We build about fifty small hydrogen fuel cell stacks a year for university and company labs, some twenty cells in each, and we need our own bipolar plate for them: the plate that sits between two cells, feeds hydrogen to one and air to the other, and passes the current on. That makes about 1,000 plates a year. It's a mid-priced product. Labs will pay for a plate that lasts, but not for a showpiece.

Each cell runs at 30 A and about 0.65 V, and I don't want more than 30 mV of that lost in a plate and its contacts. Hydrogen comes in at up to 2 bar gauge and must not get into the air. There's no water circuit: the stack's blower has to do the cooling, and it can hold 10 mbar across the plates. Rooms get up to 40 °C and the membrane mustn't go over 80 °C. Everything in there is warm, wet and slightly acidic, and water drops mustn't choke the hydrogen side. Labs take these stacks apart, wash the plates and rebuild them with ordinary tools.

The membrane we buy is 0.02 mm thick and good for 0.55 A/cm². It goes between two carbon papers of 0.235 mm, which work best pressed to 0.19 mm. The end hardware can squeeze the pile with 10 kN at most. Keep the plate within 100 x 170 mm and 120 g, and plate plus cell within 2.2 mm of stack length. Seals, cell surrounds and fittings will be made to suit your plate, so tell us what they need to be.

The designer's answer:

**What the cell asks for**

At 30 A and 0.55 A/cm² the membrane needs at least 55 cm². I take an active window of 62 x 98 mm, which is 60.8 cm² and runs at 0.49 A/cm². The heat is the gap between about 1.25 V of fuel energy and 0.65 V delivered: 0.6 V x 30 A = 18 W a cell. All of it has to leave with air at 10 mbar, and this shapes the plate more than anything else.

To carry 18 W with a rise of about 25 K takes some 37 l/min a cell, or 740 l/min for twenty. My first thought is the usual one, with ports through the plate for both gases. A corner port of 17 x 8.5 mm has 129 mm² of opening. All the stack's air through one such port would move at about 95 m/s, and the velocity pressure alone is about 50 mbar. So the air gets no port. It blows straight across the open back of every plate, where it feeds the cathode and cools the cell in one pass. All four ports then carry hydrogen.

Air could run along the plate or across it. Lengthwise, the port seals leave only 39 mm of free width between them, room for about fifteen channels, and the path is 150 mm. Crosswise I get 41 channels of 87 mm, so crosswise it is.

**How thick the sheet must be**

The air channels are 1.5 mm wide and 0.75 mm deep at 2.48 mm pitch, 46 mm² in all. The air moves at about 13 m/s. Wall friction costs roughly 7 mbar and the entry and exit about 2.

The hydrogen channels in the front are 0.30 mm deep, so a 1.5 mm sheet keeps a web of 1.5 - 0.75 - 0.30 = 0.45 mm between the gases. A 1 mm sheet with the same web would leave air channels 0.25 mm deep, and the same flow would need over 100 mbar. A 1.8 mm sheet would use up the whole stack length allowed and, even with its air channels deepened to match, would weigh about 122 g. I stay at 1.5 mm.

The web is in no danger from the gas. It is thinnest where the front seal's seat crosses the air channels: 0.37 mm with both floors at their deep limits. There 2 bar over a 1.5 mm span gives 0.2 x (1.5/0.37)²/2 = 1.6 MPa.

**Hydrogen that pushes its own water out**

The front has 48 rows of channel. Fed in parallel, they would drop under 1 mbar, too little to move a droplet that sticks in one of them. As a single winding channel they would drop about half a bar. I use six channels of eight passes each, about 540 mm long. I estimate 15 mbar for them at 2 bar gauge, about twice what holds a droplet; this is still to be tested.

The six run as two groups of three. Each group goes from an upper port to the lower port on the same side. Three mouths at 2 mm pitch span 4.9 mm and fit the 8.5 mm straight side of a port; six would span 10.9 mm and run into its round ends. The two groups nest in each other's U-turns, so they share the whole field and stay close to equal in length.

Each channel has a round floor of 1 mm diameter, which at 0.30 mm depth is 0.92 mm wide at the face. The lands between are 1.08 mm, and 0.4 mm more between passes. That extra land makes a pass 12.4 mm high, and five air pitches fit it exactly. Along the straight rows each 0.98 mm air rib therefore meets a land of the next plate through the cell, by 0.27 mm at the least, and pinches the papers between metal and metal. At the U-turns the ribs cross the lands instead.

**Sealing without crushing the papers**

Pressed papers and membrane make 2 x 0.19 + 0.02 = 0.40 mm. I ask for a hard frame of that thickness round each cell, with the plate's outline and ports. Tightening squeezes papers and seals until both plates meet the frame, and there it stops.

The seals are silicone beads, 0.9 mm wide and 0.4 mm high, moulded into 0.30 mm deep seats so that they stand 0.10 mm proud: 25% squeeze. The mould shuts on the lands, so the 0.10 mm holds within 0.01 mm at any seat depth. With seat depth within 0.04 mm, the squeeze stays between 21 and 30%. A flat gasket filling the whole front seat would cover about 2,100 mm² and, at the beads' pressure, take over 5 kN. With papers and gas that passes the 10 kN we have.

Since every port carries hydrogen, one closed bead along the rim seals the whole front. On the back each port needs its own ring, in a groove 2 mm wide. A branch of the front bead round each port backs the next plate's ring, except where the channel mouths pass; there the frame alone bridges them. A 1 mm land runs along the outline and round each port to bear on the frame, and a 7 mm neck carries the three channel mouths from port to field.

The clamp adds up like this: papers 1.5 MPa on 24 cm² of ribs, 3.6 kN; hydrogen 0.2 MPa on 85 x 148 mm, 2.5 kN; beads about 1.4 kN. I set 9 kN, which leaves 1.5 kN holding the plates on the frames.

**Metal and making**

Aluminium would corrode in warm acidic water and foul the membrane. Graphite with a 0.45 mm web would not survive being stripped and washed. I choose 316L stainless. Its own oxide conducts badly, so it gets a thin chromium nitride coat. At 10 milliohm cm², 30 A over 24 cm² of ribs loses 12.5 mV, and the wider front lands lose less.

Pressing thin sheet needs dies, which 1,100 plates a year, spares included, won't pay for. Photo-etching would suit this shallow relief, but our shop has no etching line, so I mill it. The laser cuts the ports in a blank with a screw strip along each side, which holds the sheet flat. The front is cut first, with a 1 mm ball cutter for channels and seat walls; hence the round floors, the 0.5 mm coves and the 0.55 mm corners beside the necks. The back takes a 1.5 mm end mill, one pass per air channel. The outline is milled last, on tabs clear of the air channels. Each depth is measured from its own face. Then come deburring and electropolishing, since a burr under a bead is a leak, and last the coating.

**Building the stack**

Beads are moulded into both faces of a checked plate. Plates and framed cells then go alternately into a fixture, against one long and one short edge, with all fronts facing the same way. The end plates are tightened crosswise in stages, and the stack is tested for leaks, crossover and shorts.

The hydrogen fittings must feed both upper ports and drain both lower ones, each a slot of 17 x 8.5 mm. The blower's duct must cover one long side of the pile and leave the other open. The tie rods pass outside the plates, clear of the air.

**Check against the brief**

- Size: met, 87 x 150 mm against 100 x 170 mm.
- Stack length: met, 1.5 + 0.40 = 1.9 mm against 2.2 mm.
- Mass: met, about 13.4 cm³ of stainless steel, or roughly 105 g against 120 g.
- Membrane loading: met, 0.49 A/cm² against 0.55 A/cm².
- Clamp: 9 kN against 10 kN; the papers' and beads' shares are estimates to be tested.
- Voltage loss: under 25 mV against 30 mV if the coat holds 10 milliohm cm²; to be tested.
- Cooling at 10 mbar: I estimate 73 °C at the hottest place in a 40 °C room, and 75 °C with the shallowest channels, against 80 °C; to be tested.
- Hydrogen kept from the air: every path between plate and frame crosses a bead; to be leak tested. The cell itself must hold 2 bar across the 1.5 mm air channels, which its maker must confirm; if it can't, the channels must be narrower.
- Water in the hydrogen channels: to be tested.
- Life in warm, acidic water: not shown. Coated plates with their beads must be soaked in it, then checked for rust, contact resistance and leaks before release.
- Strip, wash and rebuild: every recess is open to wash, but whether the beads seal again after a rebuild is to be tested. A damaged bead needs our mould and not ordinary tools, so each stack comes with two spare plates, beads already moulded on: the lab swaps the whole plate and sends us the damaged one. For fifty stacks that adds 100 plates to the 1,000 a year. Whether two are enough, the rebuild tests must show.
- Cost: not costed. Each plate has over 6 m of fine milled channel, so the milling must be priced before release, beside bought-in etching, to see whether it suits a mid-priced stack.

There are weak spots. The 10 mbar needs a real blower; an ordinary axial fan won't cool 30 A. A depth error of 0.02 mm in the hydrogen channels shifts their flow noticeably, so that depth is held tightest. The beads rely on the frame to bridge the channels that cross them, so a thin film frame won't seal. Beside the necks the front seat narrows to 1.17 mm at the face, with about 0.27 mm² of section, less than a full bead; the mould must slim the branch there. A loose plate is also easy to bend along its air channels, where the metal is down to 0.45 mm in places, so it is carried flat.

design.py (build123d, millimetres) builds the pieces and their assembly, and ends with product, the parts list, where each made piece names the folder of its shop programs. Its other words: bodies: what moves as one, the first standing still; order: each copy with the way it comes from, and how far; stands: false if it is held, hung or bolted down; mounted: what a wall, door or bench holds; part_of: the larger machine; carries: the load of its use; yearly: how many are made in a year; spec: the ratings, loads, sizes and flows of such a product; tools: tool points with their payload; tolerances: datums, sizes and fits that matter, by piece.

FILE: design.py
"""Bipolar plate of a small air-cooled PEM fuel cell stack.

All four ports carry hydrogen, which winds down the front. The stack's blower drives air straight across
the back, to feed the cathode and to cool it. A cell in a hard frame lies between each two plates.
Cells, gaskets and end plates belong to the stack.
"""
from build123d import *


LENGTH, WIDTH, CORNER_R = 150, 87, 4
THICKNESS = 1.5  # leaves a web of 0.45 between hydrogen and air

# The cell's PEN frame has the plate's outline and ports, and is as thick as the pressed cell in its window.
# It keeps the plates that far apart. The gaskets of both faces seal on it, and it bridges the channels that
# cross them, sagging 0.004 over an air channel and 0.001 over a hydrogen mouth
PAPER, MEMBRANE = 0.19, 0.02  # each diffusion paper is pressed down from 0.235
FRAME = 2 * PAPER + MEMBRANE
WINDOW_W, WINDOW_L = 62, 98  # the active area

# The gaskets are silicone beads, moulded onto the plate: a ring round each port in the back; in the front a
# loop along the rim, with a branch round each collar that backs the next plate's ring. The mould shuts on
# the lands, so a bead stands 0.1 +-0.01 proud at any seat depth and is squeezed 21 to 30%
GASKET_W, GASKET_H, SQUEEZE = 0.9, 0.4, 0.25
DEPTH = round(GASKET_H * (1 - SQUEEZE), 2)  # of gasket seats and hydrogen channels

PORT_L, PORT_W = 17, 8.5
PORT_X, PORT_Y = 31, 66.5
PORTS = [(x, y) for x in (-PORT_X, PORT_X) for y in (-PORT_Y, PORT_Y)]
FIELD_L, FIELD_W, FIELD_R = 120, 81, 6
RIM = 1  # land along the outline, round the ports and beside the channels' mouths: it bears on the frame
NECK_R = 0.55  # in the seat's corners beside the necks

CHANNEL_D = 1  # diameter of the hydrogen channels' round floor
COVE_R = CHANNEL_D / 2  # the front seat's walls have the same curve
PITCH = 2
GROUP = 3  # channels at each port
BAND = 2 * GROUP  # channels that wind side by side
PASSES = 8
PASS_GAP = 0.4  # more land between two passes
TURN_X, TURN_R = 23, 0.5  # innermost channel of a U-turn

# Air channels in the back, from edge to edge: at 10 mbar they hold the plate at 73 C in air of 40 C
AIR_W, AIR_DEPTH = 1.5, 0.75
AIR_BAND = 5  # behind each pass: the ribs are 1 wide, and each meets a land of the next plate
RING_W = 2  # groove round each port in the back, for the seal between hydrogen and air

ROWS = BAND * PASSES
TOP_ROW_Y = ((ROWS - 1) * PITCH + PASSES * PASS_GAP) / 2
ROW_Y = [TOP_ROW_Y - row * PITCH - (row + GROUP) // BAND * PASS_GAP for row in range(ROWS)]
MOUTH_X = [PORT_X + (i - (GROUP - 1) / 2) * PITCH for i in range(GROUP)]
NECK_W = (GROUP - 1) * PITCH + CHANNEL_D + 2 * RIM
AIR_ROWS = AIR_BAND * PASSES + 1
AIR_PITCH = (BAND * PITCH + PASS_GAP) / AIR_BAND


def route(x, row, lane, entry_lane, exit_lane):
    """A hydrogen channel's centre line from the upper to the lower port, as corners (x, y, radius).

    It bends into `row` and takes its first U-turn in `lane`; lane 0 is the innermost of a bend.
    """
    side = -1 if x > 0 else 1
    corners = [(x, PORT_Y, 0), (x, ROW_Y[row], TURN_R + entry_lane * PITCH)]
    for _ in range(PASSES - 1):
        turn_x, radius = side * (TURN_X + lane * PITCH), TURN_R + lane * PITCH
        next_row = row + 2 * lane + 1
        corners += [(turn_x, ROW_Y[row], radius), (turn_x, ROW_Y[next_row], radius)]
        row, lane, side = next_row, BAND - 1 - lane, -side
    return corners + [(x, ROW_Y[row], TURN_R + exit_lane * PITCH), (x, -PORT_Y, 0)]


RIGHT_ROUTES = [route(x, i, GROUP - 1 - i, i, GROUP + i) for i, x in enumerate(MOUTH_X)]
LEFT_ROUTES = [route(-x, BAND + i, GROUP - 1 - i, GROUP + i, GROUP + i) for i, x in enumerate(MOUTH_X)]


def make_bipolar_plate():
    """The front lies at z = 0, the back at z = -THICKNESS."""
    with BuildPart() as plate:
        with BuildSketch():
            RectangleRounded(WIDTH, LENGTH, CORNER_R)
            with Locations(PORTS):
                SlotOverall(PORT_L, PORT_W, mode=Mode.SUBTRACT)
        extrude(amount=-THICKNESS)

        # Gasket seat of the front: one closed loop round the field and all ports
        with BuildPart(mode=Mode.SUBTRACT) as seat:
            with BuildSketch(Plane.XY.offset(-DEPTH)) as plan:
                RectangleRounded(WIDTH - 2 * RIM, LENGTH - 2 * RIM, CORNER_R - RIM)
                RectangleRounded(FIELD_W, FIELD_L, FIELD_R, mode=Mode.SUBTRACT)
                with Locations(PORTS):
                    SlotOverall(PORT_L + 2 * RIM, PORT_W + 2 * RIM, mode=Mode.SUBTRACT)
                with Locations((-PORT_X, 0), (PORT_X, 0)):
                    Rectangle(NECK_W, 2 * PORT_Y, mode=Mode.SUBTRACT)
                neck_sides = plan.edges().filter_by(Axis.Y).filter_by(lambda edge: edge.length < PORT_W)
                fillet(neck_sides.vertices(), NECK_R)
            extrude(amount=2 * COVE_R)
            fillet(seat.edges().group_by(Axis.Z)[0], COVE_R)

        # Hydrogen channels
        for corners in LEFT_ROUTES + RIGHT_ROUTES:
            with BuildLine(Plane.XY.offset(CHANNEL_D / 2 - DEPTH)) as path:
                FilletPolyline([(x, y) for x, y, _ in corners], radius=[r for _, _, r in corners[1:-1]])
            with BuildSketch(Plane(path.line @ 0, x_dir=(0, 0, 1), z_dir=path.line % 0)):
                Circle(CHANNEL_D / 2)
            sweep(path=path.line, mode=Mode.SUBTRACT)

        # Seal grooves of the back
        with BuildSketch(Plane.XY.offset(-THICKNESS)):
            with Locations(PORTS):
                SlotOverall(PORT_L + 2 * (RIM + RING_W), PORT_W + 2 * (RIM + RING_W))
                SlotOverall(PORT_L + 2 * RIM, PORT_W + 2 * RIM, mode=Mode.SUBTRACT)
        extrude(amount=DEPTH, mode=Mode.SUBTRACT)

        # Air channels
        with BuildSketch(Plane.XY.offset(-THICKNESS)):
            with GridLocations(0, AIR_PITCH, 1, AIR_ROWS):
                Rectangle(WIDTH, AIR_W)
        extrude(amount=AIR_DEPTH, mode=Mode.SUBTRACT)
    return plate.part


if __name__ == "__main__":
    bipolar_plate = make_bipolar_plate()
    assembly = Compound(children=[
        Location((0, 0, LENGTH / 2), (90, 0, 0)) * bipolar_plate,  # Bipolar plate-1
    ])

PLATE = "Bipolar plate-1"
AIR_YZ = [THICKNESS - AIR_DEPTH / 2, LENGTH / 2]
product = {
    "name": "Fuel cell bipolar plate",
    "yearly": 1100,  # some fifty laboratory stacks, each with two spare plates
    "part_of": "PEM fuel cell stack",
    "pieces": {"Bipolar plate": {"folder": "bipolar_plate", "material": "stainless steel 316L",
                                 "finish": "stainless steel"}},  # steel-grey chromium nitride
    "bodies": {"plate": [PLATE]},
    "order": [{"put": [PLATE]}],
    "stands": False,
    "mounted": [PLATE],  # clamped over both faces between its neighbours by the stack's tie rods
    # The frame limits the papers to 1.5 MPa on the 24 cm2 of air ribs, which is 3.6 kN of the clamp. The gaskets
    # take 1.4, the hydrogen 2.5 and the frame the rest. The clamp presses on both faces alike
    "carries": [{"on": [PLATE], "newtons": 9000, "way": [0, 1, 0]}],
    "tolerances": {"Bipolar plate": {
        "general": "ISO 2768-mK",
        "datums": [[0, TOP_ROW_Y + PITCH, 0], [WIDTH / 2, PORT_Y, -THICKNESS / 2], [0, -LENGTH / 2, -THICKNESS / 2]],
        # Floors of seats and channels: each depth is held from its own face, not all from the front
        "features": [{"at": [0, PORT_Y, -DEPTH], "place": 0.04},
                     {"at": [0, TOP_ROW_Y, -DEPTH], "position": 0.04},
                     {"at": [PORT_X, PORT_Y + (PORT_W + RING_W) / 2 + RIM, DEPTH - THICKNESS], "place": 0.04},
                     {"at": [0, 0, AIR_DEPTH - THICKNESS], "place": 0.04}]}},
    "spec": {
        "size": [WIDTH, THICKNESS, LENGTH], "grams": 105, "celsius": [5, 80],
        "volts": 0.65, "amps": 30, "hz": 0, "ka": 0.1,
        "watts_lost": 18, "cooling": "forced air",  # the whole cell's heat; the plate's own is under 1 W
        "mates": [[PLATE, f"seats for silicone beads {GASKET_W} x {GASKET_H}"],  # made to match: no standard
                  [PLATE, f"faces for a cell {WINDOW_W} x {WINDOW_L} in a hard frame {FRAME:g} thick"]],
        # It lifts off once the stack is purged and unbolted and the cells before it are off
        "swap": {"pull": [0, -1, 0], "grip": PLATE, "live": False, "tools": True},
        # The channels are open grooves until the stack's cells cover them
        "flows": [*[{"of": "hydrogen", "bar": 2, "in": [x, THICKNESS / 2, LENGTH / 2 + PORT_Y],
                     "out": [x, THICKNESS / 2, LENGTH / 2 - PORT_Y]} for x in (-PORT_X, PORT_X)],
                  {"of": "air", "bar": 0.01, "in": [RIM - WIDTH / 2, *AIR_YZ], "out": [WIDTH / 2 - RIM, *AIR_YZ]}],
    },
}
